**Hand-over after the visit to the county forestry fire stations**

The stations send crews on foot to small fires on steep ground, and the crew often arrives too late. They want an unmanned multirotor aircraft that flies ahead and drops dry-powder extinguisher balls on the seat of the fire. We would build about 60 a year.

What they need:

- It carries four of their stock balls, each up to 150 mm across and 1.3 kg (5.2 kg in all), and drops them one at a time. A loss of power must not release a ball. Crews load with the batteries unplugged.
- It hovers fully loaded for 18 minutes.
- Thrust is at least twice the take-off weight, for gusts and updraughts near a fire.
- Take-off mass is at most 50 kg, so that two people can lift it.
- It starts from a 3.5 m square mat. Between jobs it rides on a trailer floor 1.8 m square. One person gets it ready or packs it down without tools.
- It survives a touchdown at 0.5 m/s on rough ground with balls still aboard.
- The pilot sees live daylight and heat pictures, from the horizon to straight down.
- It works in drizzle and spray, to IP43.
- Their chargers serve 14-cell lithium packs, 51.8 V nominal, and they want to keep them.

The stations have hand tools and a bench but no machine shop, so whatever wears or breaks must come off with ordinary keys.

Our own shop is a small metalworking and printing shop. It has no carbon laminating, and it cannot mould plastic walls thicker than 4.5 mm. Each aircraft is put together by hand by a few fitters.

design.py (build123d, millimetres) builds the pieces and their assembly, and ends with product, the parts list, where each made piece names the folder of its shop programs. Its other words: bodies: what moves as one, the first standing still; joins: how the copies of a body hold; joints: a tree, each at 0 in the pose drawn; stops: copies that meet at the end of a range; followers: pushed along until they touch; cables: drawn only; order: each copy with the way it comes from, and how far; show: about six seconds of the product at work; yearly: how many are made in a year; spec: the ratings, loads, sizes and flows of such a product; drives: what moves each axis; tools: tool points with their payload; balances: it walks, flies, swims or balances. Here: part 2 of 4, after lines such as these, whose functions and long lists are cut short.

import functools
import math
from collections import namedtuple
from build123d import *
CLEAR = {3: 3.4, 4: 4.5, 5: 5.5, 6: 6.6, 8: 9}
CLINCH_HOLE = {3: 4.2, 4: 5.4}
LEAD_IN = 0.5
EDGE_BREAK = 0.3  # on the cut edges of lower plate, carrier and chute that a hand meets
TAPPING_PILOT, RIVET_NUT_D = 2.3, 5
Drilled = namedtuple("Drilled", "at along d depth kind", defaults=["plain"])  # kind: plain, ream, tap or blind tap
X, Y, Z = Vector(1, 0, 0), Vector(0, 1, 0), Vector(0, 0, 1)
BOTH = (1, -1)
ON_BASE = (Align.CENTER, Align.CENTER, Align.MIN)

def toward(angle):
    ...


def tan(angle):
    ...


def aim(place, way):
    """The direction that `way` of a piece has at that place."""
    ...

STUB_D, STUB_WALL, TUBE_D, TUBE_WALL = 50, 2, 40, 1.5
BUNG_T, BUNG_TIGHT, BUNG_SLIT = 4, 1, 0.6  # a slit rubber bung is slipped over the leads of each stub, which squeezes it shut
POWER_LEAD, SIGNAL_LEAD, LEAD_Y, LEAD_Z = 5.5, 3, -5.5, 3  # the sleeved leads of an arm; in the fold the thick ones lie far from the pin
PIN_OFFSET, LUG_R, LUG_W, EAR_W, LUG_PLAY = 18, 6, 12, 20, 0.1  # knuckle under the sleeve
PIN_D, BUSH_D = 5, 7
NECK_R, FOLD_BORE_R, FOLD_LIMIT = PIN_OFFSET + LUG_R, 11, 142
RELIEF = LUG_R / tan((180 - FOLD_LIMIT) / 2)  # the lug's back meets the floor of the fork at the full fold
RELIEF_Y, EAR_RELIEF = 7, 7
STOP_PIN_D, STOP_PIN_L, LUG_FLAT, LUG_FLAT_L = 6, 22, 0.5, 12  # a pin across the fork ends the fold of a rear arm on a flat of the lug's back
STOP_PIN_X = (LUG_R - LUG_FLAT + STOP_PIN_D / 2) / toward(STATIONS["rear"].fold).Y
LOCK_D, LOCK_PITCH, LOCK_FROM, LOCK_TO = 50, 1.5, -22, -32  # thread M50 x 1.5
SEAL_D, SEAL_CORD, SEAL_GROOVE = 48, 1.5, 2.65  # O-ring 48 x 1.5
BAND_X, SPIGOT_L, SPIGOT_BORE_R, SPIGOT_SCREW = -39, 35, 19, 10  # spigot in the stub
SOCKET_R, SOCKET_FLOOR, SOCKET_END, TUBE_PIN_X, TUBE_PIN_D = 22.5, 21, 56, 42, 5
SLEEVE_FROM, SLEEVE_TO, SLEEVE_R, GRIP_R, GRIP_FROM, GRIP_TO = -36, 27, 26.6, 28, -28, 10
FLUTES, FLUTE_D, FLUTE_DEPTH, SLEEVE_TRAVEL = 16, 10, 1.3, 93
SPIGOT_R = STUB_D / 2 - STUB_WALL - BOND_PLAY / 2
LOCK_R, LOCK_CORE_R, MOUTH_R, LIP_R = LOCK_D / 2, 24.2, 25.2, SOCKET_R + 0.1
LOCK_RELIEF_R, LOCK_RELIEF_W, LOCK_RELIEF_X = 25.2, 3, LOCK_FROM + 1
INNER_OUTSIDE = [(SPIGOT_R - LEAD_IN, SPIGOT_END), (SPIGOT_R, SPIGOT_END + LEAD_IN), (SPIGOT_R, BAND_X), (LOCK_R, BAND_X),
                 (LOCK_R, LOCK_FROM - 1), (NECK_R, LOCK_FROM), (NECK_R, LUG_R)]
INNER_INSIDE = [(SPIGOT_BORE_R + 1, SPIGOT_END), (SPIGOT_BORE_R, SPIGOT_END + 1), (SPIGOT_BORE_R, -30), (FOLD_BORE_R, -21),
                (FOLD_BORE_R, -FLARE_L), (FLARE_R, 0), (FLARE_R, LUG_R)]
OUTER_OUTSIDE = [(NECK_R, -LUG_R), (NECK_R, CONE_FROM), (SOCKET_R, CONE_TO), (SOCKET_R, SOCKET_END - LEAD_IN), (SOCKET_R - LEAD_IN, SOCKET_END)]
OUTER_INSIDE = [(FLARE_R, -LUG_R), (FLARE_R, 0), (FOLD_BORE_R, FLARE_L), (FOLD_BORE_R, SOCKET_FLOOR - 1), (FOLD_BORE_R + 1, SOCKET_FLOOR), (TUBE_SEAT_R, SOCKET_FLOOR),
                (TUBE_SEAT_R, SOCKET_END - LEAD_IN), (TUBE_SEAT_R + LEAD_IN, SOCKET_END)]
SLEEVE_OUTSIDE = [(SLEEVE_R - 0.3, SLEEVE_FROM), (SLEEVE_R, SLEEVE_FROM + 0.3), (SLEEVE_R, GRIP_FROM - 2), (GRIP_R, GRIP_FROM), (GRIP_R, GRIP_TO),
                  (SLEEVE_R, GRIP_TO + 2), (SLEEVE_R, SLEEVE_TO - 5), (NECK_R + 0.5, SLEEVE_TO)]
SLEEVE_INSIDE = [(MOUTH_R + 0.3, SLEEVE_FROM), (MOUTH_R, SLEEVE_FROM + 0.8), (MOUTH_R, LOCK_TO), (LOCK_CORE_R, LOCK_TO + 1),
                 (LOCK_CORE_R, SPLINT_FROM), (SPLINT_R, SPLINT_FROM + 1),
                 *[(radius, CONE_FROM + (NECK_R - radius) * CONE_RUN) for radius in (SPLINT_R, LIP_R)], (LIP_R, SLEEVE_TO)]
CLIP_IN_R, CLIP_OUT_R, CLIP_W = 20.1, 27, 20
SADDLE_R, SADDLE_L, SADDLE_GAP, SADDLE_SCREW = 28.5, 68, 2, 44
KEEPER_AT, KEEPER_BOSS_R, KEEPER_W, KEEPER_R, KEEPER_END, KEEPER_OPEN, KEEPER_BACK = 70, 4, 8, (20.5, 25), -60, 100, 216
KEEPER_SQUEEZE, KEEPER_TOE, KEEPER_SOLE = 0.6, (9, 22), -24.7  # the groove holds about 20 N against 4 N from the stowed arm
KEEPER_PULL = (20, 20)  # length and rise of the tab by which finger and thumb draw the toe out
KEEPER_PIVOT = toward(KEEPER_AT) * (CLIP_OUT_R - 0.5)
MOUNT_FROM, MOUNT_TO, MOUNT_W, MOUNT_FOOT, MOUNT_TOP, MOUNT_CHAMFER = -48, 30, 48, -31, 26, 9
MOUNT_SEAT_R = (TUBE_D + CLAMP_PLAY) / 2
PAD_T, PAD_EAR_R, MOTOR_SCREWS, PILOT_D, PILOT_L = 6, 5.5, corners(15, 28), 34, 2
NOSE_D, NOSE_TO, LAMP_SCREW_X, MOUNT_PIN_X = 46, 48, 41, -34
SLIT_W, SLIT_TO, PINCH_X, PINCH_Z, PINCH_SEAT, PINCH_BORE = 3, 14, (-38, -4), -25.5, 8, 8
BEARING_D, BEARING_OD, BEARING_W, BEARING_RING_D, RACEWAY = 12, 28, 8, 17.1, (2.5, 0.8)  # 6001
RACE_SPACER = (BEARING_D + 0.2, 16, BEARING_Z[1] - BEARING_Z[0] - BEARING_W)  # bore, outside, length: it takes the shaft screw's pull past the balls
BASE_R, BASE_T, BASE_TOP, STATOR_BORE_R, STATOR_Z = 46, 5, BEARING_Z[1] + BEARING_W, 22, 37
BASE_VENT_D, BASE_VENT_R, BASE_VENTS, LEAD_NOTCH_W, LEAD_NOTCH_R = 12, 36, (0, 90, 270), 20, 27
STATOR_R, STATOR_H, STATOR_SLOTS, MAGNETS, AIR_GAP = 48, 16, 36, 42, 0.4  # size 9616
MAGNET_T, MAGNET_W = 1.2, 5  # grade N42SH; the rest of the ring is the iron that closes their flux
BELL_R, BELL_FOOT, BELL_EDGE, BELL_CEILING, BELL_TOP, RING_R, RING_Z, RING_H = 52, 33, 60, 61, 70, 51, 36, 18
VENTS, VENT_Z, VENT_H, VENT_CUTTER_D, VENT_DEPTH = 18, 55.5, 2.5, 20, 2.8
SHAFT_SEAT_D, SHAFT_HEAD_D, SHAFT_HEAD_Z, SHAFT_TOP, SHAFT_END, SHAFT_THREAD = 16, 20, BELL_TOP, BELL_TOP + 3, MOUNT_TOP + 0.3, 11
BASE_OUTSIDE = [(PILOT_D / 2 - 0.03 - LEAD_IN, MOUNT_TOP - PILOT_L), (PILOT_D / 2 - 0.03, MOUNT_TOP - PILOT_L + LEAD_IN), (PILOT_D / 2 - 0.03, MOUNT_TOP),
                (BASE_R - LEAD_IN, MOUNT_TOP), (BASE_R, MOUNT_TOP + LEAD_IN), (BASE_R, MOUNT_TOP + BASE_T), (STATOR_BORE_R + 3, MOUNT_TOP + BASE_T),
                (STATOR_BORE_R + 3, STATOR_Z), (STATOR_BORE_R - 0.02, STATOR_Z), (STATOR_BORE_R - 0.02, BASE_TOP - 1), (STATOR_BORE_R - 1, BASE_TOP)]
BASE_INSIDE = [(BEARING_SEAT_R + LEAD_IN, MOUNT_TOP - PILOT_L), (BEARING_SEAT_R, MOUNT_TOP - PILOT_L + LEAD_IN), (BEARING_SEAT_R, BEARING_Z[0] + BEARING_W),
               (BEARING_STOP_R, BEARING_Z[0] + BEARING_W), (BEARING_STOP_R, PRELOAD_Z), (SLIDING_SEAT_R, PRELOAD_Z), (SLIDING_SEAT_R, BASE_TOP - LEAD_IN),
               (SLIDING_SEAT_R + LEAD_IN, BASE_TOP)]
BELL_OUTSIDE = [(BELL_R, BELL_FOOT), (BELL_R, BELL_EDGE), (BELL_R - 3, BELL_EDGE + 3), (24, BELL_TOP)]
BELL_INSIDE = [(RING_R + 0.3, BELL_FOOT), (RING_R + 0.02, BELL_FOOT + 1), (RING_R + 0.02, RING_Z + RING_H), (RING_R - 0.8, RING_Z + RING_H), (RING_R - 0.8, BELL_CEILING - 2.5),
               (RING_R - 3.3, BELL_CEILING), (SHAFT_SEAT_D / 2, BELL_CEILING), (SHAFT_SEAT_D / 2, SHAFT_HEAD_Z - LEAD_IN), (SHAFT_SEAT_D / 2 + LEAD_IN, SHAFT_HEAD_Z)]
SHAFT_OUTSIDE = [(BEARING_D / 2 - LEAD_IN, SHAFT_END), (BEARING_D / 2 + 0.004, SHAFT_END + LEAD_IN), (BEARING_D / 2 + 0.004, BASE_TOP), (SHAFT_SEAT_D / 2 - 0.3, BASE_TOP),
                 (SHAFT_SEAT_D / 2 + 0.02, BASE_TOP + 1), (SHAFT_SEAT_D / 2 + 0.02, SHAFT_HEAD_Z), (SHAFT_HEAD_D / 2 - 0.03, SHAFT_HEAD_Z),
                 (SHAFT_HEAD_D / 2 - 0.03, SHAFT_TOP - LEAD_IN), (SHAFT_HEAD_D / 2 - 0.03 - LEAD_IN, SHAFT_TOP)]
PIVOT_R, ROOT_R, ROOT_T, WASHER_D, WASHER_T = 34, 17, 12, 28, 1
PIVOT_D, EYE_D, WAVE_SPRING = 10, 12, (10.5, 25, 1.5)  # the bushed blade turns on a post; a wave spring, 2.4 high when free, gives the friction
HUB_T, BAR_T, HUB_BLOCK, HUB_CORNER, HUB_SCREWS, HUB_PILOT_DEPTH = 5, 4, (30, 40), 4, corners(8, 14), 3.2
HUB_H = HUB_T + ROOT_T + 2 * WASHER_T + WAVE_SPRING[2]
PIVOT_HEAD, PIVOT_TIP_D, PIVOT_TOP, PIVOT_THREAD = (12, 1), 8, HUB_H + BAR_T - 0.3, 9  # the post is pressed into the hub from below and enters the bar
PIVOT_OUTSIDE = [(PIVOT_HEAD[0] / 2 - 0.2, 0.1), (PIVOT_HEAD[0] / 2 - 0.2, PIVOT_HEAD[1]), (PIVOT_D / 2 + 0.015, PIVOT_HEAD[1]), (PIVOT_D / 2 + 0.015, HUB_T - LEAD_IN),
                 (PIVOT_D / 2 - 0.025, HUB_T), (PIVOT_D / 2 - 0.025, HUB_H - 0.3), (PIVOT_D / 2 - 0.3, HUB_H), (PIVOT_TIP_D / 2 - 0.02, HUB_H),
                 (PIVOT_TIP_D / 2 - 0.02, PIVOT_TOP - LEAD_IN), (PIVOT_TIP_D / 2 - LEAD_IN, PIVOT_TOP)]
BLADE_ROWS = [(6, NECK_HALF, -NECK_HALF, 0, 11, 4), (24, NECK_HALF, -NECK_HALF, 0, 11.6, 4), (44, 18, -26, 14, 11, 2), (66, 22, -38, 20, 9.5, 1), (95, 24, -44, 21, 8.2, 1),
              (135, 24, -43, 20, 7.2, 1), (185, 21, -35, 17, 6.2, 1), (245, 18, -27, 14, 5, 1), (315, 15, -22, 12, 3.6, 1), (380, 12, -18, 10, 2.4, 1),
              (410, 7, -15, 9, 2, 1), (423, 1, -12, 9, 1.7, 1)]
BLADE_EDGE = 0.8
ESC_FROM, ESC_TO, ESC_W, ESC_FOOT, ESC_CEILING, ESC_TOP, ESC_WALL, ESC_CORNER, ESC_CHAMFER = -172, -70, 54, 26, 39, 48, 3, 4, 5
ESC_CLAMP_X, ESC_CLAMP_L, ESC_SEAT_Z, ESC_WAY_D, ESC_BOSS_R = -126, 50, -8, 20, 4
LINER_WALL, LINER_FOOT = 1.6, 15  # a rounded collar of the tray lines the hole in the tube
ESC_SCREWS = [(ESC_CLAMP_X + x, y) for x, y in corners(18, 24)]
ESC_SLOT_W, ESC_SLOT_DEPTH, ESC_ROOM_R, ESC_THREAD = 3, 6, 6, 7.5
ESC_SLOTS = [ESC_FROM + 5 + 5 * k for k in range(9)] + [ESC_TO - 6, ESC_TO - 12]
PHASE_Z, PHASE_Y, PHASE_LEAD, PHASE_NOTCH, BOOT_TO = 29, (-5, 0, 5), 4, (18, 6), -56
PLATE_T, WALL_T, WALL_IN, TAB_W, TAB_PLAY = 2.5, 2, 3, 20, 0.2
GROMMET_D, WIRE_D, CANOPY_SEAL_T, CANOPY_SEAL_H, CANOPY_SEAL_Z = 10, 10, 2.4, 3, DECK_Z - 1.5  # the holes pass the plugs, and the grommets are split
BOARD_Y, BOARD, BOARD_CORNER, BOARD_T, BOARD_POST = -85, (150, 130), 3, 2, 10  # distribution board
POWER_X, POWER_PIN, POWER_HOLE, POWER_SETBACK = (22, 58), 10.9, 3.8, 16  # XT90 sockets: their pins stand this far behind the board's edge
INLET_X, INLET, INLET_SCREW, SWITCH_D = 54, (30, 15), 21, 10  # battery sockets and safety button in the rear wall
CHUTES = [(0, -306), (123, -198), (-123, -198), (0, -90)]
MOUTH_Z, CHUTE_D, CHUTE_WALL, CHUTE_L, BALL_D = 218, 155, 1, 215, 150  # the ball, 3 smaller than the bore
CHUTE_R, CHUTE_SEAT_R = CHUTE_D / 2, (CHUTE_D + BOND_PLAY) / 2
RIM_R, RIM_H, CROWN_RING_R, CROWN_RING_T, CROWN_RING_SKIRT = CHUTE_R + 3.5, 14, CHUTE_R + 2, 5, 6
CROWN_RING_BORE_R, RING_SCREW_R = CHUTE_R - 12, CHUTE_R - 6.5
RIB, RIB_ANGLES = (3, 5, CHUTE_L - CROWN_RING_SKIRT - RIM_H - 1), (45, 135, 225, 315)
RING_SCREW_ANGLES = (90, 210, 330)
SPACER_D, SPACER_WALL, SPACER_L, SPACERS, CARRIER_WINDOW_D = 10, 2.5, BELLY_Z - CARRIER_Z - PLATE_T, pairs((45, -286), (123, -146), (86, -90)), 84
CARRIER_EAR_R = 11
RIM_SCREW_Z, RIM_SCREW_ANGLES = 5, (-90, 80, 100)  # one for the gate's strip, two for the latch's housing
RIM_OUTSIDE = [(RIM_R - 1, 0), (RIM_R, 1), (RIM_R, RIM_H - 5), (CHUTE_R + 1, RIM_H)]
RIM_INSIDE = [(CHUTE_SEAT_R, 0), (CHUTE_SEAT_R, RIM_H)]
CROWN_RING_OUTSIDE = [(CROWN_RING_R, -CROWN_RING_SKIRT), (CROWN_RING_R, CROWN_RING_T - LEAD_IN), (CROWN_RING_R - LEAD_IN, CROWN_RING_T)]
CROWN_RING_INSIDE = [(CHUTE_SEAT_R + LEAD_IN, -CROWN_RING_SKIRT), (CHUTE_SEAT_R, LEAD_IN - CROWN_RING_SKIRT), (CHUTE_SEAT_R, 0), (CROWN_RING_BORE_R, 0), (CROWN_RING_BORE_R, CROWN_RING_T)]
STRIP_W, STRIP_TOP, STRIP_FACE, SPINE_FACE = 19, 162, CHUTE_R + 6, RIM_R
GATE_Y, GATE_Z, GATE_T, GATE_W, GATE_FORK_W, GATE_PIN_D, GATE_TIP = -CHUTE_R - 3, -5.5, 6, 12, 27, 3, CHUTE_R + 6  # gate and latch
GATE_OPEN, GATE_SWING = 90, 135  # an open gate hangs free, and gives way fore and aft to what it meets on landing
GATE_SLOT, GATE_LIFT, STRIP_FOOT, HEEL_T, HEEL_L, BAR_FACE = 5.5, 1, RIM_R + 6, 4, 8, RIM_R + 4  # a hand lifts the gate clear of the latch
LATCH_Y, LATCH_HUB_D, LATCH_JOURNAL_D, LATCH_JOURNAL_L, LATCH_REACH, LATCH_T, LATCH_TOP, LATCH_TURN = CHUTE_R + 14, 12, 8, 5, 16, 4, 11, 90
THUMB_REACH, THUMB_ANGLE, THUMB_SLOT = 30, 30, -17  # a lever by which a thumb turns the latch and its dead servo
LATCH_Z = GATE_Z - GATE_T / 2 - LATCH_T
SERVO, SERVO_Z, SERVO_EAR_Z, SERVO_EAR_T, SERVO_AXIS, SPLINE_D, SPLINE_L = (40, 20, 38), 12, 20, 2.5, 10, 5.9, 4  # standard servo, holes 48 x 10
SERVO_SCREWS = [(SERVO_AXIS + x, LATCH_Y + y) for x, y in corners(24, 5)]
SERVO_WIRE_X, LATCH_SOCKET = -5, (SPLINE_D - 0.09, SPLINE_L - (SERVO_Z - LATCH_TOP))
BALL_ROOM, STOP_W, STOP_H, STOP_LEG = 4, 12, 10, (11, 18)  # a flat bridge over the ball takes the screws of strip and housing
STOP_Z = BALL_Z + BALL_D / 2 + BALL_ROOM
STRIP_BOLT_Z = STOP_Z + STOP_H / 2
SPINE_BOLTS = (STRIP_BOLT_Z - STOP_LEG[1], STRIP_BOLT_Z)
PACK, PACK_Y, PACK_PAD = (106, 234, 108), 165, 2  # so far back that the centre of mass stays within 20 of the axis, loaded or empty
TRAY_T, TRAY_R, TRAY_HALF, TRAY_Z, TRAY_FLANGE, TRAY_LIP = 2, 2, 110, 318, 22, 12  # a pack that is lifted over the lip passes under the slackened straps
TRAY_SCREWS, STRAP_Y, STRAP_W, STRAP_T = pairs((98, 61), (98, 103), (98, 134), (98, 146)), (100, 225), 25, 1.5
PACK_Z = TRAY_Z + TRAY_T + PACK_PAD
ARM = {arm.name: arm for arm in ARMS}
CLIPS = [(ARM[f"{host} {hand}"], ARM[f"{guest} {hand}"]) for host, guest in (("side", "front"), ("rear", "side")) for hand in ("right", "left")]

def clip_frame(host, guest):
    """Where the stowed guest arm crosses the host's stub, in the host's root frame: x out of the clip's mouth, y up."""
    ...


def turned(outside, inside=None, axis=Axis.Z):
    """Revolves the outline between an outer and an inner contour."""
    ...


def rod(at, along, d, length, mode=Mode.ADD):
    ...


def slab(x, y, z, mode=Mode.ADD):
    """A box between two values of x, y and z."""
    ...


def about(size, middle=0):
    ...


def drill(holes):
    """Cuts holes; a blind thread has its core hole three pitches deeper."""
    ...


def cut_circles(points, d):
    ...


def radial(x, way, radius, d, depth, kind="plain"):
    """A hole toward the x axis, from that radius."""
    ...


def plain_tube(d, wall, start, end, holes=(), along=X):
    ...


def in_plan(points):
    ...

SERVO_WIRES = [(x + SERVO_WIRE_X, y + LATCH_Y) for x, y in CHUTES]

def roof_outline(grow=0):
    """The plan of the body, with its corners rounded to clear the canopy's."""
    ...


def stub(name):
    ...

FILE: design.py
def make_arm_bung():
    with BuildPart() as bung:
        with BuildSketch():
            Circle((STUB_D + BUNG_TIGHT) / 2 - STUB_WALL)
            with Locations((LEAD_Y, 0)):
                SlotCenterToCenter(2 * LEAD_Z, POWER_LEAD, rotation=90, mode=Mode.SUBTRACT)
            cut_circles([(-LEAD_Y, 0)], SIGNAL_LEAD)
            with PolarLocations(abs(LEAD_Y), 2):
                Rectangle(STUB_D, BUNG_SLIT, align=(Align.MIN, Align.CENTER), mode=Mode.SUBTRACT)
        extrude(amount=BUNG_T)
    return bung.part


def tube_start(arm):
    return arm.split + SOCKET_FLOOR - arm.length


def tube_holes(arm):
    return [radial(arm.split + TUBE_PIN_X - arm.length, aim(Rot(arm.roll, 0, 0), Z), TUBE_D / 2, TUBE_PIN_D + 0.1, TUBE_D),
            radial(ESC_CLAMP_X, Z, TUBE_D / 2, ESC_WAY_D, TUBE_D / 4),
            *[radial(MOUNT_PIN_X, Y * side, TUBE_D / 2, 4.2, TUBE_WALL + 1) for side in BOTH]]


def arm_tube(name):
    return plain_tube(TUBE_D, TUBE_WALL, tube_start(ARM[name]), MOUNT_TO, tube_holes(ARM[name]))


def make_stub_front_right():
    return stub("front right")


def make_stub_front_left():
    return stub("front left")


def make_stub_side_right():
    return stub("side right")


def make_stub_side_left():
    return stub("side left")


def make_stub_rear_right():
    return stub("rear right")


def make_stub_rear_left():
    return stub("rear left")


def make_tube_front_right():
    return arm_tube("front right")


def make_tube_front_left():
    return arm_tube("front left")


def make_tube_side_right():
    return arm_tube("side right")


def make_tube_side_left():
    return arm_tube("side left")


def make_tube_rear_right():
    return arm_tube("rear right")


def make_tube_rear_left():
    return arm_tube("rear left")


def knuckle(way, spans):
    """Turns the blank's end beyond the split (way 1 or -1) into round lugs between those heights."""
    slab((0, way * LUG_R), about(LOCK_D), about(LOCK_D), Mode.SUBTRACT)
    for low, high in spans:
        with BuildPart(mode=Mode.PRIVATE) as lug:
            rod((0, PIN_OFFSET, low), Z, 2 * LUG_R, high - low)
            rod(X * -LUG_R, X, 2 * NECK_R, 2 * LUG_R, Mode.INTERSECT)
            slab((0, way * LUG_R), about(LOCK_D), about(LOCK_D), Mode.INTERSECT)
        add(lug.part)


INNER_HOLES = [Drilled((0, PIN_OFFSET, LUG_W / 2), -Z, BUSH_D, LUG_W, "ream"),
               *[radial(BAND_X - SPIGOT_SCREW, Y * side, SPIGOT_R, 4, SPIGOT_R - SPIGOT_BORE_R + 1, "tap") for side in BOTH]]
CHEEK_HALF = math.sqrt(NECK_R ** 2 - (PIN_OFFSET - STOP_PIN_D / 2) ** 2)
OUTER_HOLES = [Drilled((0, PIN_OFFSET, EAR_W / 2), -Z, PIN_D - 0.02, EAR_W, "ream"), Drilled((STOP_PIN_X, PIN_OFFSET, CHEEK_HALF), -Z, STOP_PIN_D - 0.02, 2 * CHEEK_HALF, "ream"),
               radial(TUBE_PIN_X, Z, SOCKET_R, TUBE_PIN_D - 0.02, 2 * SOCKET_R, "ream")]


def make_fold_inner():
    with BuildPart() as half:
        turned(INNER_OUTSIDE, INNER_INSIDE, Axis.X)
        add(plain_tube(LOCK_D + 2, (LOCK_D + 2 - SEAL_D) / 2, LOCK_TO - SEAL_GROOVE, LOCK_TO), mode=Mode.SUBTRACT)
        knuckle(1, [about(LUG_W)])
        for side in BOTH:
            slab((-RELIEF, 0), (RELIEF_Y, LOCK_R), (side * LUG_W / 2, side * LOCK_R), Mode.SUBTRACT)
        slab((-LUG_FLAT_L, LUG_R), (NECK_R - LUG_FLAT, LOCK_R), about(LUG_W), Mode.SUBTRACT)
        drill(INNER_HOLES)
    return half.part


def make_fold_outer():
    slot = LUG_W / 2 + LUG_PLAY
    with BuildPart() as half:
        turned(OUTER_OUTSIDE, OUTER_INSIDE, Axis.X)
        knuckle(-1, [(slot, EAR_W / 2), (-EAR_W / 2, -slot)])
        slab((0, RELIEF), (0, LOCK_R), about(2 * slot), Mode.SUBTRACT)
        for side in BOTH:
            slab((0, EAR_RELIEF), (RELIEF_Y, LOCK_R), (side * EAR_W / 2, side * LOCK_R), Mode.SUBTRACT)
        drill(OUTER_HOLES)
    return half.part


FLUTE_R = GRIP_R - FLUTE_DEPTH + FLUTE_D / 2


def make_lock_sleeve():
    with BuildPart() as sleeve:
        turned(SLEEVE_OUTSIDE, SLEEVE_INSIDE, Axis.X)
        rod(X * LOCK_TO, X, LOCK_D, LOCK_RELIEF_X - LOCK_TO, Mode.SUBTRACT)
        rod(X * LOCK_RELIEF_X, X, 2 * LOCK_RELIEF_R, LOCK_RELIEF_W, Mode.SUBTRACT)
        with BuildSketch(Plane.YZ.offset(SLEEVE_FROM)):
            with PolarLocations(FLUTE_R, FLUTES):
                Circle(FLUTE_D / 2)
        extrude(amount=SLEEVE_TO - SLEEVE_FROM, mode=Mode.SUBTRACT)
    return sleeve.part


def sector(inner, outer, start, end):
    with BuildSketch() as ring:
        with BuildLine():
            arcs = [CenterArc((0, 0), radius, start, end - start) for radius in (inner, outer)]
            for at in (0, 1):
                Line(arcs[0] @ at, arcs[1] @ at)
        make_face()
    return ring.sketch


KEEPER_TAB = (3, 11, 80)  # width, length and bearing of the tail that stops the open keeper


def keeper_outline():
    with BuildSketch() as outline:
        add(sector(*KEEPER_R, KEEPER_END, KEEPER_AT))
        back, tip = KEEPER_TOE
        Polygon((back, -19), (back, KEEPER_SOLE), (tip, KEEPER_SOLE), (tip, -KEEPER_R[0]), (back + 8, -KEEPER_R[0]), (back + 8, -16), align=None)
        with Locations(KEEPER_PIVOT):
            Circle(KEEPER_BOSS_R)
        with Locations(KEEPER_PIVOT + toward(KEEPER_TAB[2]) * (KEEPER_TAB[1] - KEEPER_TAB[0]) / 2):
            SlotOverall(KEEPER_TAB[1], KEEPER_TAB[0], rotation=KEEPER_TAB[2])
        with Locations(Vector(tip, (KEEPER_SOLE - KEEPER_R[0]) / 2) + toward(KEEPER_PULL[1]) * (KEEPER_PULL[0] / 2 - 2)):
            SlotCenterToCenter(KEEPER_PULL[0] - 2, KEEPER_TAB[0], rotation=KEEPER_PULL[1])
    return outline.sketch


KEEPER_HOLES = [Drilled(KEEPER_PIVOT + Z * KEEPER_W / 2, -Z, 3, KEEPER_W)]


def make_clip_keeper():
    with BuildPart() as keeper:
        extrude(keeper_outline(), KEEPER_W / 2, both=True)
        drill(KEEPER_HOLES)
    return keeper.part


def arm_clip(host, guest):
    """Saddle and hook in the root frame of the host arm."""
    ring, end = Plane(clip_frame(host, guest)), host.stub - SADDLE_GAP
    screw = host.stub - SADDLE_SCREW
    with BuildPart() as clip:
        with BuildSketch(Plane.YZ.offset(end)):
            Circle(SADDLE_R)
            Rectangle(2 * SADDLE_R, SADDLE_R, align=(Align.CENTER, Align.MAX))
        extrude(amount=-SADDLE_L)
        with BuildSketch(Plane.XZ):
            with Locations((screw, 19)):
                Ellipse(26, 27)
            with Locations((end, 19)):
                Rectangle(SADDLE_L, SADDLE_R, align=(Align.MAX, Align.MIN))
        extrude(amount=STUB_D, both=True, mode=Mode.INTERSECT)
        with BuildSketch(ring):
            add(sector(CLIP_IN_R, CLIP_OUT_R, KEEPER_AT, 270))
            with Locations(KEEPER_PIVOT):
                Circle(KEEPER_BOSS_R)
            Polygon((-CLIP_OUT_R, 0), (-CLIP_OUT_R - 4, -36), (20, -40), (18, -CLIP_IN_R), (0, -CLIP_IN_R), (0, 0), align=None)
            Circle(CLIP_IN_R, mode=Mode.SUBTRACT)
            with Locations((0, 0)):
                Rectangle(CLIP_OUT_R, 2 * CLIP_IN_R, align=(Align.MIN, Align.CENTER), mode=Mode.SUBTRACT)
        extrude(amount=CLIP_W / 2, both=True)
        with BuildSketch(ring):  # the keeper's slot
            with Locations(KEEPER_PIVOT):
                Circle(KEEPER_BOSS_R + 0.5)
            with Locations(KEEPER_PIVOT + Y * -KEEPER_TAB[0] / 2):
                Rectangle(KEEPER_TAB[1], KEEPER_TAB[1], align=(Align.MAX, Align.MIN))
            add(sector(CLIP_IN_R - 1, CLIP_OUT_R + 1, KEEPER_AT - 15, KEEPER_AT + 3))
        extrude(amount=KEEPER_W / 2 + 0.3, both=True, mode=Mode.SUBTRACT)
        with BuildSketch(Plane(ring.from_local_coords((KEEPER_TOE[0], KEEPER_SOLE - 0.3)), ring.x_dir, ring.y_dir)):  # the groove for its toe, with a lead-in
            tight, wide = (KEEPER_W - KEEPER_SQUEEZE) / 2, KEEPER_W / 2 + LEAD_IN
            half = [(0, tight), (8, tight), (10, wide), (STUB_D, wide)]
            Polygon(*[(x, -y) for x, y in half], *half[::-1], align=None)
        extrude(amount=CLIP_IN_R / 2, mode=Mode.SUBTRACT)
        rod((0, 0, 0), X, STUB_D, host.stub + STUB_D, Mode.SUBTRACT)
        slab((0, host.stub), about(STUB_D), (-STUB_D, 0), Mode.SUBTRACT)
        pivot = ring.from_local_coords(KEEPER_PIVOT)
        drill([Drilled(pivot - ring.z_dir * CLIP_W, ring.z_dir, TAPPING_PILOT, 2 * CLIP_W),
               *[radial(screw, Y * side, SADDLE_R + 1, CLEAR[3], 6) for side in BOTH]])
    return clip.part


def make_clip_side_right():
    return arm_clip(*CLIPS[0])


def make_clip_side_left():
    return arm_clip(*CLIPS[1])


def make_clip_rear_right():
    return arm_clip(*CLIPS[2])


def make_clip_rear_left():
    return arm_clip(*CLIPS[3])


# ================================================================ drive pod
MOUNT_HOLES = [*[radial(MOUNT_PIN_X, Y * side, MOUNT_W / 2, 4, 5, "tap") for side in BOTH],
               *[radial(LAMP_SCREW_X, Y * side, NOSE_D / 2, 3, 4, "tap") for side in BOTH],
               *[Drilled((x, -SLIT_W / 2, PINCH_Z), -Y, 4, (MOUNT_W - SLIT_W) / 2, "tap") for x in PINCH_X]]


def mount_pad():
    """The plan of the flange that the motor stands on."""
    ear_x, ear_y = (size + PAD_EAR_R for size in MOTOR_SCREWS[0])
    half = [(MOUNT_FROM, MOUNT_W / 2), (-ear_x, ear_y), (ear_x, ear_y), (MOUNT_TO, MOUNT_W / 2)]
    with BuildSketch(Plane.XY.offset(MOUNT_TOP - PAD_T)) as pad:
        Polygon(*[(x, -y) for x, y in half], *half[::-1], align=None)
        fillet([v for v in pad.vertices() if abs(v.Y) > MOUNT_W / 2 + 1], PAD_EAR_R)
    return pad.sketch


def make_motor_mount():
    with BuildPart() as mount:
        slab((MOUNT_FROM, MOUNT_TO), about(MOUNT_W), (MOUNT_FOOT, MOUNT_TOP - PAD_T))
        chamfer(mount.edges().filter_by(Axis.X).group_by(Axis.Z)[0], MOUNT_CHAMFER)
        extrude(mount_pad(), PAD_T, dir=Z)
        rod(X * MOUNT_TO, X, NOSE_D, NOSE_TO - MOUNT_TO)
        rod(X * MOUNT_FROM, X, 2 * MOUNT_SEAT_R, NOSE_TO - MOUNT_FROM, Mode.SUBTRACT)
        chamfer([edge for face in mount.faces().filter_by(Axis.X) for wire in face.inner_wires() for edge in wire.edges() if abs(edge.radius - MOUNT_SEAT_R) < 0.01], LEAD_IN)
        rod((0, 0, 0), Z, PILOT_D, MOUNT_TOP, Mode.SUBTRACT)
        with BuildSketch(Plane.XY.offset(MOUNT_FOOT)):
            with Locations((MOUNT_FROM, 0)):
                SlotCenterToCenter(2 * (SLIT_TO - MOUNT_FROM), SLIT_W)
        extrude(amount=-MOUNT_FOOT, mode=Mode.SUBTRACT)
        drill([Drilled((x, y, MOUNT_TOP), -Z, CLEAR[4], PAD_T) for x, y in MOTOR_SCREWS] + MOUNT_HOLES)
        for x in PINCH_X:
            drill([Drilled((x, PINCH_SEAT, PINCH_Z), Y, PINCH_BORE, MOUNT_W), Drilled((x, 0, PINCH_Z), Y, CLEAR[4], MOUNT_W)])
    return mount.part


def lead_notch():
    with BuildSketch(Plane.XY.offset(MOUNT_TOP)) as notch:
        with Locations((-LEAD_NOTCH_R, 0)):
            RectangleRounded(BASE_R, LEAD_NOTCH_W, 4, align=(Align.MAX, Align.CENTER))
    return notch.sketch


BASE_VENT_AT = in_plan(toward(angle) * BASE_VENT_R for angle in BASE_VENTS)


def make_motor_base():
    with BuildPart() as base:
        turned(BASE_OUTSIDE, BASE_INSIDE)
        with BuildSketch(Plane.XY.offset(MOUNT_TOP)):
            with Locations(*BASE_VENT_AT):
                Circle(BASE_VENT_D / 2)
        extrude(amount=BASE_T, mode=Mode.SUBTRACT)
        extrude(lead_notch(), BASE_T, dir=Z, mode=Mode.SUBTRACT)
        drill([Drilled((x, y, MOUNT_TOP), Z, 4, BASE_T, "tap") for x, y in MOTOR_SCREWS])
    return base.part


VENT_R = BELL_R - VENT_DEPTH + VENT_CUTTER_D / 2


def make_motor_bell():
    with BuildPart() as bell:
        turned(BELL_OUTSIDE, BELL_INSIDE)
        with BuildSketch(Plane.XY.offset(VENT_Z)):
            with PolarLocations(VENT_R, VENTS):
                Circle(VENT_CUTTER_D / 2)
        extrude(amount=VENT_H, mode=Mode.SUBTRACT)
        drill([Drilled((x, y, BELL_TOP), -Z, 4, BELL_TOP - BELL_CEILING, "tap") for x, y in HUB_SCREWS])
    return bell.part


def make_motor_shaft():
    with BuildPart() as shaft:
        turned(SHAFT_OUTSIDE)
        drill([Drilled((0, 0, SHAFT_END), Z, 5, SHAFT_THREAD, "blind tap")])
    return shaft.part


def make_race_spacer():
    bore, outside, length = RACE_SPACER
    return plain_tube(outside, (outside - bore) / 2, 0, length, along=Z)


def hub_block():
    with BuildSketch() as block:
        RectangleRounded(*HUB_BLOCK, HUB_CORNER)
    return block.sketch


def hub_outline():
    """A lozenge from the block's corners, tangent to the blade roots."""
    corner = Vector(HUB_BLOCK) / 2
    reach = corner - X * PIVOT_R
    tangent = X * PIVOT_R + toward(math.degrees(math.atan2(reach.Y, reach.X) - math.acos(ROOT_R / reach.length))) * ROOT_R
    with BuildSketch() as outline:
        with BuildLine():
            for side in BOTH:
                Polyline(*[(side * x, side * y) for x, y in ((tangent.X, tangent.Y), (corner.X, corner.Y), (-corner.X, corner.Y), (-tangent.X, tangent.Y))])
                ThreePointArc((side * tangent.X, tangent.Y), (side * (PIVOT_R + ROOT_R), 0), (side * tangent.X, -tangent.Y))
        make_face()
    return outline.sketch


def make_blade_hub():
    with BuildPart() as hub:
        extrude(hub_outline(), HUB_T)
        extrude(hub_block(), HUB_H)
        rod((0, 0, 0), Z, SHAFT_HEAD_D, HUB_PILOT_DEPTH, Mode.SUBTRACT)
        drill([Drilled((x, y, 0), Z, CLEAR[4], HUB_H) for x, y in HUB_SCREWS])
        drill([Drilled((side * PIVOT_R, 0, 0), Z, d, depth) for side in BOTH for d, depth in ((PIVOT_D, HUB_T), PIVOT_HEAD)])
    return hub.part


def make_blade_post():
    with BuildPart() as post:
        turned(PIVOT_OUTSIDE)
        drill([Drilled(Z * PIVOT_TOP, -Z, 5, PIVOT_THREAD, "blind tap")])
    return post.part


BAR_HOLES = [Drilled((side * PIVOT_R, 0, BAR_T), -Z, PIVOT_TIP_D, BAR_T, "ream") for side in BOTH]


def make_blade_bar():
    with BuildPart() as bar:
        with BuildSketch():
            add(hub_outline())
            cut_circles(HUB_SCREWS, CLEAR[4])
        extrude(amount=BAR_T)
        drill(BAR_HOLES)
    return bar.part


def blade_stations(step=14):
    """The blade's rows at even steps, on a smooth curve through those that are given."""
    slopes = [[(q - p) / (b[0] - a[0]) for p, q in zip(a, b)] for a, b in zip(BLADE_ROWS, BLADE_ROWS[1:])]
    slopes = [slopes[0], *[[2 * p * q / (p + q) if p * q > 0 else 0 for p, q in zip(a, b)] for a, b in zip(slopes, slopes[1:])], slopes[-1]]
    first, last = BLADE_ROWS[0][0], BLADE_ROWS[-1][0]
    count = round((last - first) / step)
    for n in range(count + 1):
        x = first + (last - first) * n / count
        k = max(i for i, row in enumerate(BLADE_ROWS[:-1]) if row[0] <= x)
        run = BLADE_ROWS[k + 1][0] - BLADE_ROWS[k][0]
        t = (x - BLADE_ROWS[k][0]) / run
        yield [(1 + 2 * t) * (1 - t) ** 2 * a + t * (1 - t) ** 2 * run * p + t * t * (3 - 2 * t) * b + t * t * (t - 1) * run * q
               for a, b, p, q in zip(BLADE_ROWS[k], BLADE_ROWS[k + 1], slopes[k], slopes[k + 1])]

def aerofoil(x, lead, trail, pitch, thickness, fullness):
    """A section on its chord line, oval at the neck and flatter below than above further out, with a small land at the trailing edge."""
    points, crest, camber = [], (2 * fullness + 1) ** (-1 / fullness), 0.05 * (4 - fullness)
    for k in range(-8, 9):
        along = 1 - math.cos(k * math.pi / 16)
        share = math.sqrt(along / crest) * (1 - along ** fullness) / (1 - crest ** fullness)
        height = (thickness - BLADE_EDGE / 2) * share * (0.5 + (camber if k > 0 else -camber)) + BLADE_EDGE / 2 * math.sqrt(along)
        y = lead + (trail - lead) * along
        points.append((y, y * tan(pitch) + math.copysign(height, k)))
    with BuildSketch(Plane.YZ.offset(x)) as section:
        with BuildLine():
            Polyline(points[0], points[-1])
            add(Edge.make_spline([Vector(point) for point in points], parameters=list(range(len(points)))))
        make_face()
    return section.sketch


@functools.cache
def make_blade_ccw():
    with BuildPart() as blade:
        with BuildSketch():
            Circle(ROOT_R)
        extrude(amount=ROOT_T / 2, both=True, taper=2)
        loft([aerofoil(*row) for row in blade_stations()])
        rod(Z * -ROOT_T, Z, EYE_D, 2 * ROOT_T, Mode.SUBTRACT)
    return blade.part


def make_blade_cw():
    with BuildPart() as blade:
        add(mirror(make_blade_ccw(), Plane.XZ, mode=Mode.PRIVATE))
    return blade.part


ESC_X, ESC_L = (ESC_FROM + ESC_TO) / 2, ESC_TO - ESC_FROM


def esc_room():
    """The plan of the room for the controller board, a rounded rectangle between the two rows of screws."""
    waist = ESC_SCREWS[0][1] - ESC_BOSS_R
    with BuildSketch(Plane.XY.offset(ESC_FOOT)) as room:
        with Locations((ESC_X, 0)):
            RectangleRounded(ESC_L - 2 * ESC_WALL, 2 * waist, ESC_ROOM_R)
    return room.sketch


def make_esc_case():
    with BuildPart() as case:
        slab((ESC_FROM, ESC_TO), about(ESC_W), (ESC_FOOT, ESC_TOP))
        chamfer(case.edges().filter_by(Axis.X).group_by(Axis.Z)[-1], ESC_CHAMFER)
        with BuildSketch(Plane.XY.offset(ESC_FOOT)):
            with Locations((ESC_X, 0)):
                RectangleRounded(ESC_L, ESC_W, ESC_CORNER)
        extrude(amount=ESC_TOP - ESC_FOOT, mode=Mode.INTERSECT)
        extrude(esc_room(), ESC_CEILING - ESC_FOOT, dir=Z, mode=Mode.SUBTRACT)
        slab((ESC_TO - 2 * ESC_WALL, ESC_TO), about(PHASE_NOTCH[0]), (ESC_FOOT, ESC_FOOT + PHASE_NOTCH[1]), Mode.SUBTRACT)
        with BuildSketch(Plane.XY.offset(ESC_TOP)):
            with Locations(*[(x, 0) for x in ESC_SLOTS]):
                Rectangle(ESC_SLOT_W, ESC_W)
        extrude(amount=-ESC_SLOT_DEPTH, mode=Mode.SUBTRACT)
        drill([Drilled((x, y, ESC_FOOT), Z, 3, ESC_THREAD, "blind tap") for x, y in ESC_SCREWS])
    return case.part


def make_esc_tray():
    with BuildPart() as tray:
        with BuildSketch(Plane.XY.offset(ESC_FOOT)):
            with Locations((ESC_X, 0)):
                RectangleRounded(ESC_L, ESC_W, ESC_CORNER)
        extrude(amount=-10)
        chamfer(tray.edges().group_by(Axis.Z)[0], 3)
        with BuildSketch(Plane.XY.offset(LEAD_IN)):
            with Locations((ESC_CLAMP_X, 0)):
                RectangleRounded(ESC_CLAMP_L, ESC_W, ESC_CORNER)
        extrude(amount=ESC_FOOT - LEAD_IN)
        with BuildPart(mode=Mode.SUBTRACT):  # cored out under the controller
            with BuildSketch(Plane.XY.offset(ESC_FOOT)):
                with Locations((ESC_X, 0)):
                    RectangleRounded(ESC_L - 4, ESC_W - 4, ESC_CORNER - 2)
                cut_circles(ESC_SCREWS, 2 * ESC_BOSS_R)
            extrude(amount=-7)
            rod(X * ESC_FROM, X, TUBE_D + 4, ESC_L, Mode.SUBTRACT)
        rod(X * ESC_FROM, X, TUBE_D, ESC_L, Mode.SUBTRACT)
        for side in BOTH:  # side pockets between the screws
            slab(about(24, ESC_CLAMP_X), (side * (TUBE_D / 2 + 2.5), side * ESC_W), (4, ESC_FOOT - 9), Mode.SUBTRACT)
        rod((ESC_CLAMP_X, 0, LINER_FOOT), Z, ESC_WAY_D - 0.4, TUBE_D / 2 + 3 - LINER_FOOT)
        rod((ESC_CLAMP_X, 0, 0), Z, ESC_WAY_D - 0.4 - 2 * LINER_WALL, ESC_FOOT, Mode.SUBTRACT)
        fillet(tray.faces().filter_by(Axis.Z).sort_by_distance((ESC_CLAMP_X, 0, LINER_FOOT))[0].inner_wires()[0].edges(), 1)
        drill([Drilled((x, y, 0), Z, CLEAR[3], ESC_FOOT) for x, y in ESC_SCREWS])
    return tray.part


def make_esc_cap():
    with BuildPart() as cap:
        with BuildSketch(Plane.XY.offset(ESC_SEAT_Z)):
            with Locations((ESC_CLAMP_X, 0)):
                RectangleRounded(ESC_CLAMP_L, ESC_W, ESC_CORNER)
        extrude(amount=-ESC_SEAT_Z - LEAD_IN)
        rod(X * (ESC_CLAMP_X - ESC_CLAMP_L / 2), X, TUBE_D + 7, ESC_CLAMP_L)
        split(bisect_by=Plane.XY.offset(-LEAD_IN), keep=Keep.BOTTOM)
        rod(X * ESC_FROM, X, TUBE_D, ESC_L, Mode.SUBTRACT)
        drill([hole for x, y in ESC_SCREWS for hole in (Drilled((x, y, 0), -Z, CLEAR[3], TUBE_D), Drilled((x, y, ESC_SEAT_Z), -Z, 6.2, TUBE_D))])
    return cap.part


# ================================================================ dispenser
RING_SCREWS = [toward(angle) * RING_SCREW_R for angle in RING_SCREW_ANGLES]
CARRIER_SCREWS = [(x + at.X, y + at.Y) for x, y in CHUTES for at in RING_SCREWS]
RIM_HOLES = [Drilled(toward(angle) * RIM_R + Z * RIM_SCREW_Z, -toward(angle), 3, RIM_R - CHUTE_R, "tap") for angle in RIM_SCREW_ANGLES]
TIP_HOLES = [Drilled(toward(angle) * CHUTE_R + Z * RIM_SCREW_Z, -toward(angle), CLEAR[3], CHUTE_WALL + 1) for angle in RIM_SCREW_ANGLES]
CHUTE_HOLES = [Drilled((0, side * CHUTE_R, z), Y * -side, CLEAR[3], CHUTE_WALL + 1) for side, heights in ((-1, [STRIP_BOLT_Z]), (1, SPINE_BOLTS)) for z in heights]


def make_carrier():
    with BuildPart() as carrier:
        with BuildSketch() as plan:
            Polygon(*[CHUTES[k] for k in (0, 1, 3, 2)], align=None)
            with Locations(*CHUTES):
                Circle(CHUTE_R)
            with Locations(*SPACERS):
                Circle(CARRIER_EAR_R)
            cut_circles(CHUTES[1:], CARRIER_WINDOW_D)
            cut_circles(CARRIER_SCREWS, CLEAR[4])
            cut_circles(SPACERS, CLINCH_HOLE[4])
            cut_circles(SERVO_WIRES[:1], GROMMET_D)
        extrude(amount=PLATE_T)
    return carrier.part


def make_spacer():
    return plain_tube(SPACER_D, SPACER_WALL, 0, SPACER_L, along=Z)


def make_chute():
    # The edges of the mouth are broken for the hand that loads the ball
    with BuildPart() as chute:
        add(plain_tube(CHUTE_D, CHUTE_WALL, 0, CHUTE_L, along=Z))
        chamfer(chute.edges().group_by(Axis.Z)[0], EDGE_BREAK)
        drill(CHUTE_HOLES + TIP_HOLES)
    return chute.part


def make_chute_rib():
    with BuildPart() as rib:
        Box(*RIB, align=ON_BASE)
    return rib.part


def make_ball_stop():
    top, foot, leg = STOP_Z + STOP_H, STOP_Z - STOP_LEG[1], CHUTE_R - CHUTE_WALL - STOP_LEG[0]
    with BuildPart() as bridge:
        with BuildSketch(Plane.YZ):
            Polygon((-CHUTE_R, STOP_Z), (leg - STOP_H, STOP_Z), (leg, STOP_Z - STOP_H), (leg, foot), (CHUTE_R, foot), (CHUTE_R, top), (-CHUTE_R, top), align=None)
        extrude(amount=STOP_W / 2, both=True)
        rod((0, 0, 0), Z, CHUTE_D - 2 * CHUTE_WALL, CHUTE_L, Mode.INTERSECT)
        drill([Drilled(hole.at, hole.along, TAPPING_PILOT, STOP_LEG[0]) for hole in CHUTE_HOLES])
    return bridge.part


def make_mouth_ring():
    with BuildPart() as ring:
        turned(RIM_OUTSIDE, RIM_INSIDE)
        drill(RIM_HOLES)
    return ring.part


CROWN_RING_HOLES = [Drilled(at + Z * CROWN_RING_T, -Z, 4, CROWN_RING_T, "tap") for at in RING_SCREWS]


def make_top_ring():
    with BuildPart() as ring:
        turned(CROWN_RING_OUTSIDE, CROWN_RING_INSIDE)
        drill(CROWN_RING_HOLES)
    return ring.part


def hug_chute(foot, top):
    """Hollows a piece to lie on the chute and on its mouth ring."""
    rod(Z * foot, Z, CHUTE_D, top - foot, Mode.SUBTRACT)
    rod(Z * foot, Z, 2 * RIM_R, RIM_H + LEAD_IN - foot, Mode.SUBTRACT)


def make_gate_strip():
    along, under = toward(-GATE_SWING), toward(-GATE_SWING - 90)
    heel = Vector(GATE_Y, GATE_Z) + under * GATE_T / 2
    with BuildPart() as strip:
        slab(about(STRIP_W), (-STRIP_FACE, -CHUTE_R + 2), (-LEAD_IN, STRIP_TOP))
        fillet(strip.edges().filter_by(Axis.Y).group_by(Axis.Z)[-1], 3)
        with BuildSketch(Plane.YZ):  # foot, knuckle, and the heel that stops the open gate
            with Locations((GATE_Y, GATE_Z)):
                Circle(GATE_T / 2 + 0.5)
            Polygon((-STRIP_FACE, RIM_H + 12), (-STRIP_FOOT, RIM_H + 2), (-STRIP_FOOT, 1), *in_plan([heel + along * HEEL_L + under * HEEL_T, heel + along * HEEL_L, heel]),
                    (GATE_Y, GATE_Z), (GATE_Y, RIM_H + 12), align=None)
        extrude(amount=STRIP_W / 2, both=True)
        hug_chute(-LEAD_IN, STRIP_TOP)
        rod((-STRIP_W, GATE_Y, GATE_Z), X, GATE_PIN_D + 0.3, 2 * STRIP_W, Mode.SUBTRACT)
        drill([Drilled((0, -STRIP_FOOT, z), Y, CLEAR[3], STRIP_FOOT - CHUTE_R + 2) for z in (RIM_SCREW_Z, STRIP_BOLT_Z)])
    return strip.part


GATE_HOLES = [Drilled((-GATE_FORK_W / 2, GATE_Y, GATE_Z), X, GATE_PIN_D - 0.02, GATE_FORK_W, "ream")]


def make_gate():
    half = [(GATE_FORK_W / 2, GATE_Y - 3.5), (GATE_FORK_W / 2, GATE_Y + 11), (GATE_W / 2, GATE_Y + 26), (GATE_W / 2, GATE_TIP)]
    with BuildPart() as gate:
        with BuildSketch(Plane.XY.offset(GATE_Z - GATE_T / 2)):
            Polygon(*half, *[(-x, y) for x, y in half[::-1]], align=None)
            with Locations((0, GATE_Y)):
                Rectangle(STRIP_W + 0.8, 2 * GATE_SLOT, mode=Mode.SUBTRACT)
        extrude(amount=GATE_T)
        drill(GATE_HOLES)
    return gate.part


def latch_finger():
    with BuildSketch(Plane.XY.offset(LATCH_Z)) as finger:
        for reach, angle in ((LATCH_REACH, -90), (THUMB_REACH, THUMB_ANGLE)):
            with Locations(toward(angle) * (reach - LATCH_HUB_D / 2) / 2):
                SlotOverall(reach + LATCH_HUB_D / 2, LATCH_HUB_D, rotation=angle)
        fillet(finger.vertices().sort_by_distance(toward((THUMB_ANGLE - 90) / 2) * LATCH_HUB_D / 2)[0], LATCH_HUB_D / 2)
    return finger.sketch


def make_latch():
    with BuildPart() as latch:
        extrude(latch_finger(), LATCH_T, dir=Z)
        rod(Z * LATCH_Z, Z, LATCH_HUB_D, LATCH_TOP - LATCH_Z)
        rod(Z * LATCH_Z, -Z, LATCH_JOURNAL_D, LATCH_JOURNAL_L)
        drill([Drilled(Z * LATCH_TOP, -Z, *LATCH_SOCKET), Drilled(Z * LATCH_TOP, -Z, CLEAR[3], 30)])
    return latch.part


def make_latch_housing():
    across, back, floor = (-23.5, 40.5), LATCH_Y + SERVO[1] / 2 + 3, LATCH_Z - LATCH_JOURNAL_L + 0.3
    spine_top, shoulder, ceiling = SPINE_BOLTS[-1] + 8, SERVO_EAR_Z + 23, GATE_Z + GATE_T / 2 + GATE_LIFT  # the gate is lifted against the ceiling
    room, room_back = about(SERVO[0] + 0.6, SERVO_AXIS), LATCH_Y + SERVO[1] / 2 + 0.3
    with BuildPart() as housing:
        with BuildSketch(Plane.YZ.offset(across[0])):
            Polygon((BAR_FACE, floor), (back, floor), (back, SERVO_EAR_Z + 3), (SPINE_FACE, shoulder), (CHUTE_R - 14, shoulder), (CHUTE_R - 14, ceiling),
                    (BAR_FACE, ceiling), align=None)
        extrude(amount=across[1] - across[0])
        slab(about(STRIP_W), (CHUTE_R - 2, SPINE_FACE), (SERVO_EAR_Z, spine_top))
        hug_chute(ceiling, spine_top)
        slab(about(55, SERVO_AXIS), (SPINE_FACE, back), (SERVO_EAR_Z, spine_top), Mode.SUBTRACT)
        slab(room, (BAR_FACE, back), (LATCH_Z, SERVO_EAR_Z), Mode.SUBTRACT)
        slab((THUMB_SLOT, 0), (LATCH_Y, back), (LATCH_Z, LATCH_Z + LATCH_T + 1), Mode.SUBTRACT)
        slab(room, (SPINE_FACE, room_back), (LATCH_TOP, SERVO_EAR_Z), Mode.SUBTRACT)
        slab(room, (CHUTE_R - 10, room_back), (LATCH_TOP, RIM_H + LEAD_IN), Mode.SUBTRACT)
        drill([Drilled((0, LATCH_Y, floor), Z, LATCH_JOURNAL_D + 0.4, LATCH_JOURNAL_L),
               *[Drilled((x, y, SERVO_EAR_Z), -Z, TAPPING_PILOT, 9) for x, y in SERVO_SCREWS],
               *[Drilled((0, SPINE_FACE, z), -Y, CLEAR[3], 6) for z in SPINE_BOLTS],
               *[Drilled(toward(angle) * start + Z * RIM_SCREW_Z, toward(angle), d, back - CHUTE_R + 4)
                 for angle in RIM_SCREW_ANGLES[1:] for start, d in ((CHUTE_R, CLEAR[3]), (BAR_FACE, 6.2))]])
    return housing.part


# ================================================================ standard parts
HEX_KEY = {3: 2.5, 4: 3, 5: 4, 6: 5, 8: 6}
CAP_HEAD = {3: 5.5, 4: 7, 5: 8.5, 6: 10, 8: 13}


@functools.cache
def make_screw(standard, d, length):
    """ISO 4762 cap screw, ISO 7380 button head screw or pan head tapping screw."""
    with BuildPart() as screw:
        if standard == "ISO4762":
            top, key = d, HEX_KEY[d]
            Cylinder(CAP_HEAD[d] / 2, top, align=ON_BASE)
        else:
            top, key = (0.55 if standard == "ISO7380" else 0.8) * d, 0.62 * d
            turned([(0.95 * d, 0), (0.95 * d, 0.2 * top), (0.8 * d, 0.55 * top), (0.42 * d, top)])
        rod((0, 0, 0), -Z, d, length)
        with BuildSketch(Plane.XY.offset(top)):
            RegularPolygon(key / 2, 6, major_radius=False)
        extrude(amount=-top / 2, mode=Mode.SUBTRACT)
    return screw.part


def make_lock_nut(d):
    across, hexagon, height = {3: (5.5, 2.4, 4), 4: (7, 3.2, 5)}[d]
    with BuildPart() as nut:
        with BuildSketch():
            RegularPolygon(across / 2, 6, major_radius=False)
        extrude(amount=hexagon)
        rod((0, 0, 0), Z, across - 0.4, height)
        rod((0, 0, 0), Z, d, height, Mode.SUBTRACT)
    return nut.part


def make_clinch_nut(d):
    body, height = {3: (6.3, 1.5), 4: (7.9, 2)}[d]
    with BuildPart() as nut:
        turned([(CLINCH_HOLE[d] / 2, -0.9), (CLINCH_HOLE[d] / 2, 0), (body / 2, 0), (body / 2, height)], [(d / 2, -0.9), (d / 2, height)])
    return nut.part


def make_ring(bore, outside, length):
    """A washer, bush or standoff."""
    return plain_tube(outside, (outside - bore) / 2, 0, length, along=Z)


def raceway(play):
    land, edge = BEARING_RING_D / 2 + play, (BEARING_W - RACEWAY[0]) / 2 + play
    half = [(land, 0), (land, edge), (land - RACEWAY[1], edge)]
    return half + [(radius, BEARING_W - z) for radius, z in half[::-1]]


def make_bearing_inner():
    with BuildPart() as ring:
        turned(raceway(0), [(BEARING_D / 2, 0), (BEARING_D / 2, BEARING_W)])
    return ring.part


def make_bearing_outer():
    with BuildPart() as ring:
        turned([(BEARING_OD / 2, 0), (BEARING_OD / 2, BEARING_W)], raceway(0.05))
    return ring.part


def make_dowel(d, length):
    with BuildPart() as pin:
        Cylinder(d / 2, length, align=ON_BASE)
        chamfer(pin.edges().filter_by(GeomType.CIRCLE), d / 10)
    return pin.part


def make_o_ring():
    with BuildPart() as ring:
        Torus((SEAL_D + SEAL_CORD) / 2, SEAL_CORD / 2)
    return ring.part


def make_grommet(bore, hole, sheet):
    lip = hole / 2 + 1.5
    with BuildPart() as grommet:
        turned([(lip, -1), (lip, 0), (hole / 2, 0), (hole / 2, sheet), (lip, sheet), (lip, sheet + 1)], [(bore / 2, -1), (bore / 2, sheet + 1)])
    return grommet.part


def make_canopy_seal():
    """Foam strip round the edge of the upper plate; the canopy squeezes it by a third."""
    with BuildPart() as seal:
        with BuildSketch():
            add(roof_outline(CANOPY_SEAL_T))
            add(roof_outline(), mode=Mode.SUBTRACT)
        extrude(amount=CANOPY_SEAL_H)
    return seal.part


SWITCH_L, SWITCH_TAGS, SWITCH_PITCH = 14, 5, 0.75


def make_safety_button():
    with BuildPart() as button:
        turned([(SWITCH_D / 2, -SWITCH_L), (SWITCH_D / 2, 0), (6.5, 0), (6.5, 1.5), (4, 2), (4, 3.5)])
        slab(about(6), about(0.6), (-SWITCH_L - SWITCH_TAGS, -SWITCH_L))
    return button.part


def make_panel_nut():
    with BuildPart() as nut:
        with BuildSketch():
            RegularPolygon(8, 6, major_radius=False)
            Circle(SWITCH_D / 2, mode=Mode.SUBTRACT)
        extrude(amount=5)
    return nut.part


# ================================================================ bought units
def rounded_box(size, radius):
    with BuildPart() as box:
        with BuildSketch():
            RectangleRounded(size[0], size[1], radius)
        extrude(amount=size[2])
    return box.part


TERMINAL_X = (-42, -34)


def make_stator():
    with BuildPart() as stator:
        with BuildSketch(Plane.XY.offset(STATOR_Z)):
            Circle(STATOR_R)
            Circle(STATOR_BORE_R, mode=Mode.SUBTRACT)
            with PolarLocations(STATOR_R - 7, STATOR_SLOTS, 180 / STATOR_SLOTS):
                Rectangle(16, 1.4, mode=Mode.SUBTRACT)
        extrude(amount=STATOR_H)
        with BuildSketch(Plane.XY.offset(STATOR_Z - 3)):  # one coil on each tooth
            with PolarLocations(STATOR_R - 8, STATOR_SLOTS):
                Rectangle(12, 4.2)
        extrude(amount=STATOR_H + 6)
        slab(TERMINAL_X, about(LEAD_NOTCH_W - 4), (PHASE_Z - 2, STATOR_Z - 2))
    return stator.part


def make_magnet_ring():
    with BuildPart() as ring:
        with BuildSketch(Plane.XY.offset(RING_Z)):
            Circle(RING_R)
            Circle(STATOR_R + AIR_GAP + MAGNET_T, mode=Mode.SUBTRACT)
            with PolarLocations(STATOR_R + AIR_GAP + MAGNET_T / 2, MAGNETS):
                Rectangle(MAGNET_T, MAGNET_W)
        extrude(amount=RING_H)
    return ring.part


ESC_BOARD = (ESC_FROM + 8, ESC_TO - 6)
ESC_TERMINAL_Z = ESC_FOOT + 1


def make_esc_board():
    with BuildPart() as board:
        slab(ESC_BOARD, about(36), (32.5, 34))
        with Locations((ESC_X + 10, 0, 34)):  # six power stages, bonded to the case
            with GridLocations(18, 17, 3, 2):
                Box(15, 12, ESC_CEILING - 34, align=ON_BASE)
        for y in (-11, 0, 11):  # capacitors
            rod((ESC_BOARD[0] + 1, y, 35.5), X, 6.5, 20)
        slab(about(17, ESC_CLAMP_X), about(14), (ESC_TERMINAL_Z, 33))
        slab((ESC_BOARD[1] - 8, ESC_BOARD[1]), about(LEAD_NOTCH_W - 4), (ESC_TERMINAL_Z, 33))
    return board.part


def make_lead_boot():
    """It shuts the notch of the controller's case, and holds the phase leads down under the bell."""
    with BuildPart() as boot:
        slab((ESC_BOARD[1], BOOT_TO), about(PHASE_NOTCH[0]), about(PHASE_NOTCH[1], PHASE_Z))
        drill([Drilled((ESC_BOARD[1], y, PHASE_Z), X, PHASE_LEAD, BOOT_TO - ESC_BOARD[1]) for y in PHASE_Y])
    return boot.part


def make_esc_potting():
    with BuildPart() as potting:
        extrude(esc_room(), ESC_CEILING - ESC_FOOT, dir=Z)
        split(bisect_by=Plane.XY.offset(ESC_TERMINAL_Z), keep=Keep.TOP)
        add(make_esc_board(), mode=Mode.SUBTRACT)
        slab((ESC_BOARD[1], BOOT_TO), about(PHASE_NOTCH[0]), about(PHASE_NOTCH[1], PHASE_Z), Mode.SUBTRACT)
    return potting.part


LAMP_BACK, LAMP_TIP, LED_X = MOUNT_TO + 3, NOSE_TO + 19, NOSE_TO + 4


def make_lamp_lens():
    spigot = TUBE_D / 2 - 0.1
    with BuildPart() as lens:
        turned([(spigot, LAMP_BACK), (spigot, NOSE_TO), (NOSE_D / 2, NOSE_TO), (NOSE_D / 2, NOSE_TO + 6), (19, NOSE_TO + 8), (17.5, LAMP_TIP - 3), (14, LAMP_TIP)],
               [(15.5, LAMP_BACK), (15.5, LED_X), (16, LED_X), (16, LED_X + 2), (15, LED_X + 2), (14, LAMP_TIP - 3), (0, LAMP_TIP - 2), (0, LAMP_TIP)], Axis.X)
        slab((NOSE_TO + 1, NOSE_TO + 13), about(15), (-32, -17))
        drill([radial(LAMP_SCREW_X, Y * side, spigot, 3.2, 5) for side in BOTH])
    return lens.part


def make_lamp_board():
    with BuildPart() as board:
        rod(X * LED_X, X, 32, 2)
        with Locations(Plane.YZ.offset(LED_X + 2)):
            Cylinder(4, 8, align=ON_BASE)
            with PolarLocations(9.5, 6):
                Box(5, 5, 5, align=ON_BASE)
    return board.part


def make_servo_case():
    with BuildPart() as case:
        with Locations((SERVO_AXIS, 0, SERVO_Z)):
            add(rounded_box(SERVO, 1.5))
        slab(about(54, SERVO_AXIS), about(SERVO[1] - 1), (SERVO_EAR_Z, SERVO_EAR_Z + SERVO_EAR_T))
        drill([Drilled(Z * SERVO_Z, Z, SPLINE_D + 0.1, 7), *[Drilled((x, y - LATCH_Y, SERVO_EAR_Z), Z, 3.6, SERVO_EAR_T) for x, y in SERVO_SCREWS]])
    return case.part


SPLINE_FOOT, SPLINE_THREAD = SERVO_Z - SPLINE_L, 9


def make_servo_output():
    with BuildPart() as output:
        rod(Z * SPLINE_FOOT, Z, SPLINE_D, SPLINE_L + 6.9)
        rod(Z * SPLINE_FOOT, Z, 3, SPLINE_THREAD, Mode.SUBTRACT)
    return output.part


def make_extinguisher():
    with BuildPart() as ball:
        Sphere(BALL_D / 2)
    return ball.part


HANDLE, HANDLE_Z = (92, 32, 20), 82  # a webbing loop on the rear end of a pack


def make_battery():
    with BuildPart() as pack:
        Box(*PACK, align=ON_BASE)
        fillet(pack.edges().filter_by(Axis.Y), 4)
        with BuildSketch(Plane.XY.offset(HANDLE_Z)):
            with Locations((0, PACK[1] / 2)):
                RectangleRounded(HANDLE[0], 2 * HANDLE[1], 20)
                RectangleRounded(HANDLE[0] - 2 * STRAP_T, 2 * (HANDLE[1] - STRAP_T), 20 - STRAP_T, mode=Mode.SUBTRACT)
        extrude(amount=HANDLE[2])
    return pack.part


def make_strap():
    height = PACK_Z + PACK[2] - TRAY_Z
    with BuildPart() as strap:
        with BuildSketch(Plane.XZ):
            with Locations((0, TRAY_Z + height / 2)):
                RectangleRounded(2 * (TRAY_HALF + STRAP_T), height + 2 * STRAP_T, TRAY_R + TRAY_T + STRAP_T)
            with Locations(Pos(TRAY_HALF + STRAP_T / 2, TRAY_Z + 22) * Rot(0, 0, -30)):  # the loose tail
                Rectangle(42, STRAP_T, align=(Align.MIN, Align.CENTER))
            with Locations((0, TRAY_Z + height / 2)):
                RectangleRounded(2 * TRAY_HALF, height, TRAY_R + TRAY_T, mode=Mode.SUBTRACT)
        extrude(amount=STRAP_W / 2, both=True)
    return strap.part


INLET_FLANGE, INLET_DEPTH, PLUG_NOSE, PLUG_L = 5, 16, 12, 24
PLUG_TIGHT = 0.02  # a plug's nose is this much wider than its socket


def make_battery_socket():
    with BuildPart() as socket:
        add(rounded_box((2 * INLET_SCREW + 8, INLET[1] + 4, INLET_FLANGE), 3))
        with Locations(Z * -INLET_DEPTH):
            add(rounded_box((*INLET, INLET_DEPTH), 3))
        slab(about(INLET[0] - 4), about(INLET[1] - 4), (INLET_FLANGE - PLUG_NOSE, INLET_FLANGE), Mode.SUBTRACT)
        drill([Drilled((side * INLET_SCREW, 0, 0), Z, 3, INLET_FLANGE) for side in BOTH])
    return socket.part


def make_battery_plug():
    with BuildPart() as plug:
        add(rounded_box((*INLET, PLUG_L), 3))
        slab(about(INLET[0] - 4 + PLUG_TIGHT), about(INLET[1] - 4), (-PLUG_NOSE, 0))
    return plug.part


XT90, XT90_MOUTH, XT90_GRIP = (21, 10.5), 24, 16


def make_power_socket():
    """XT90PW, from its pins on the board; the mouth faces +y."""
    with BuildPart() as socket:
        slab(about(XT90[0]), (-3, XT90_MOUTH), (0, XT90[1]))
        slab(about(XT90[0] - 2), (XT90_MOUTH - PLUG_NOSE, XT90_MOUTH), (1, XT90[1] - 1), Mode.SUBTRACT)
        for side in BOTH:
            rod((side * POWER_PIN / 2, 0, 0), -Z, POWER_HOLE - 0.2, BOARD_T + 1.5)
    return socket.part
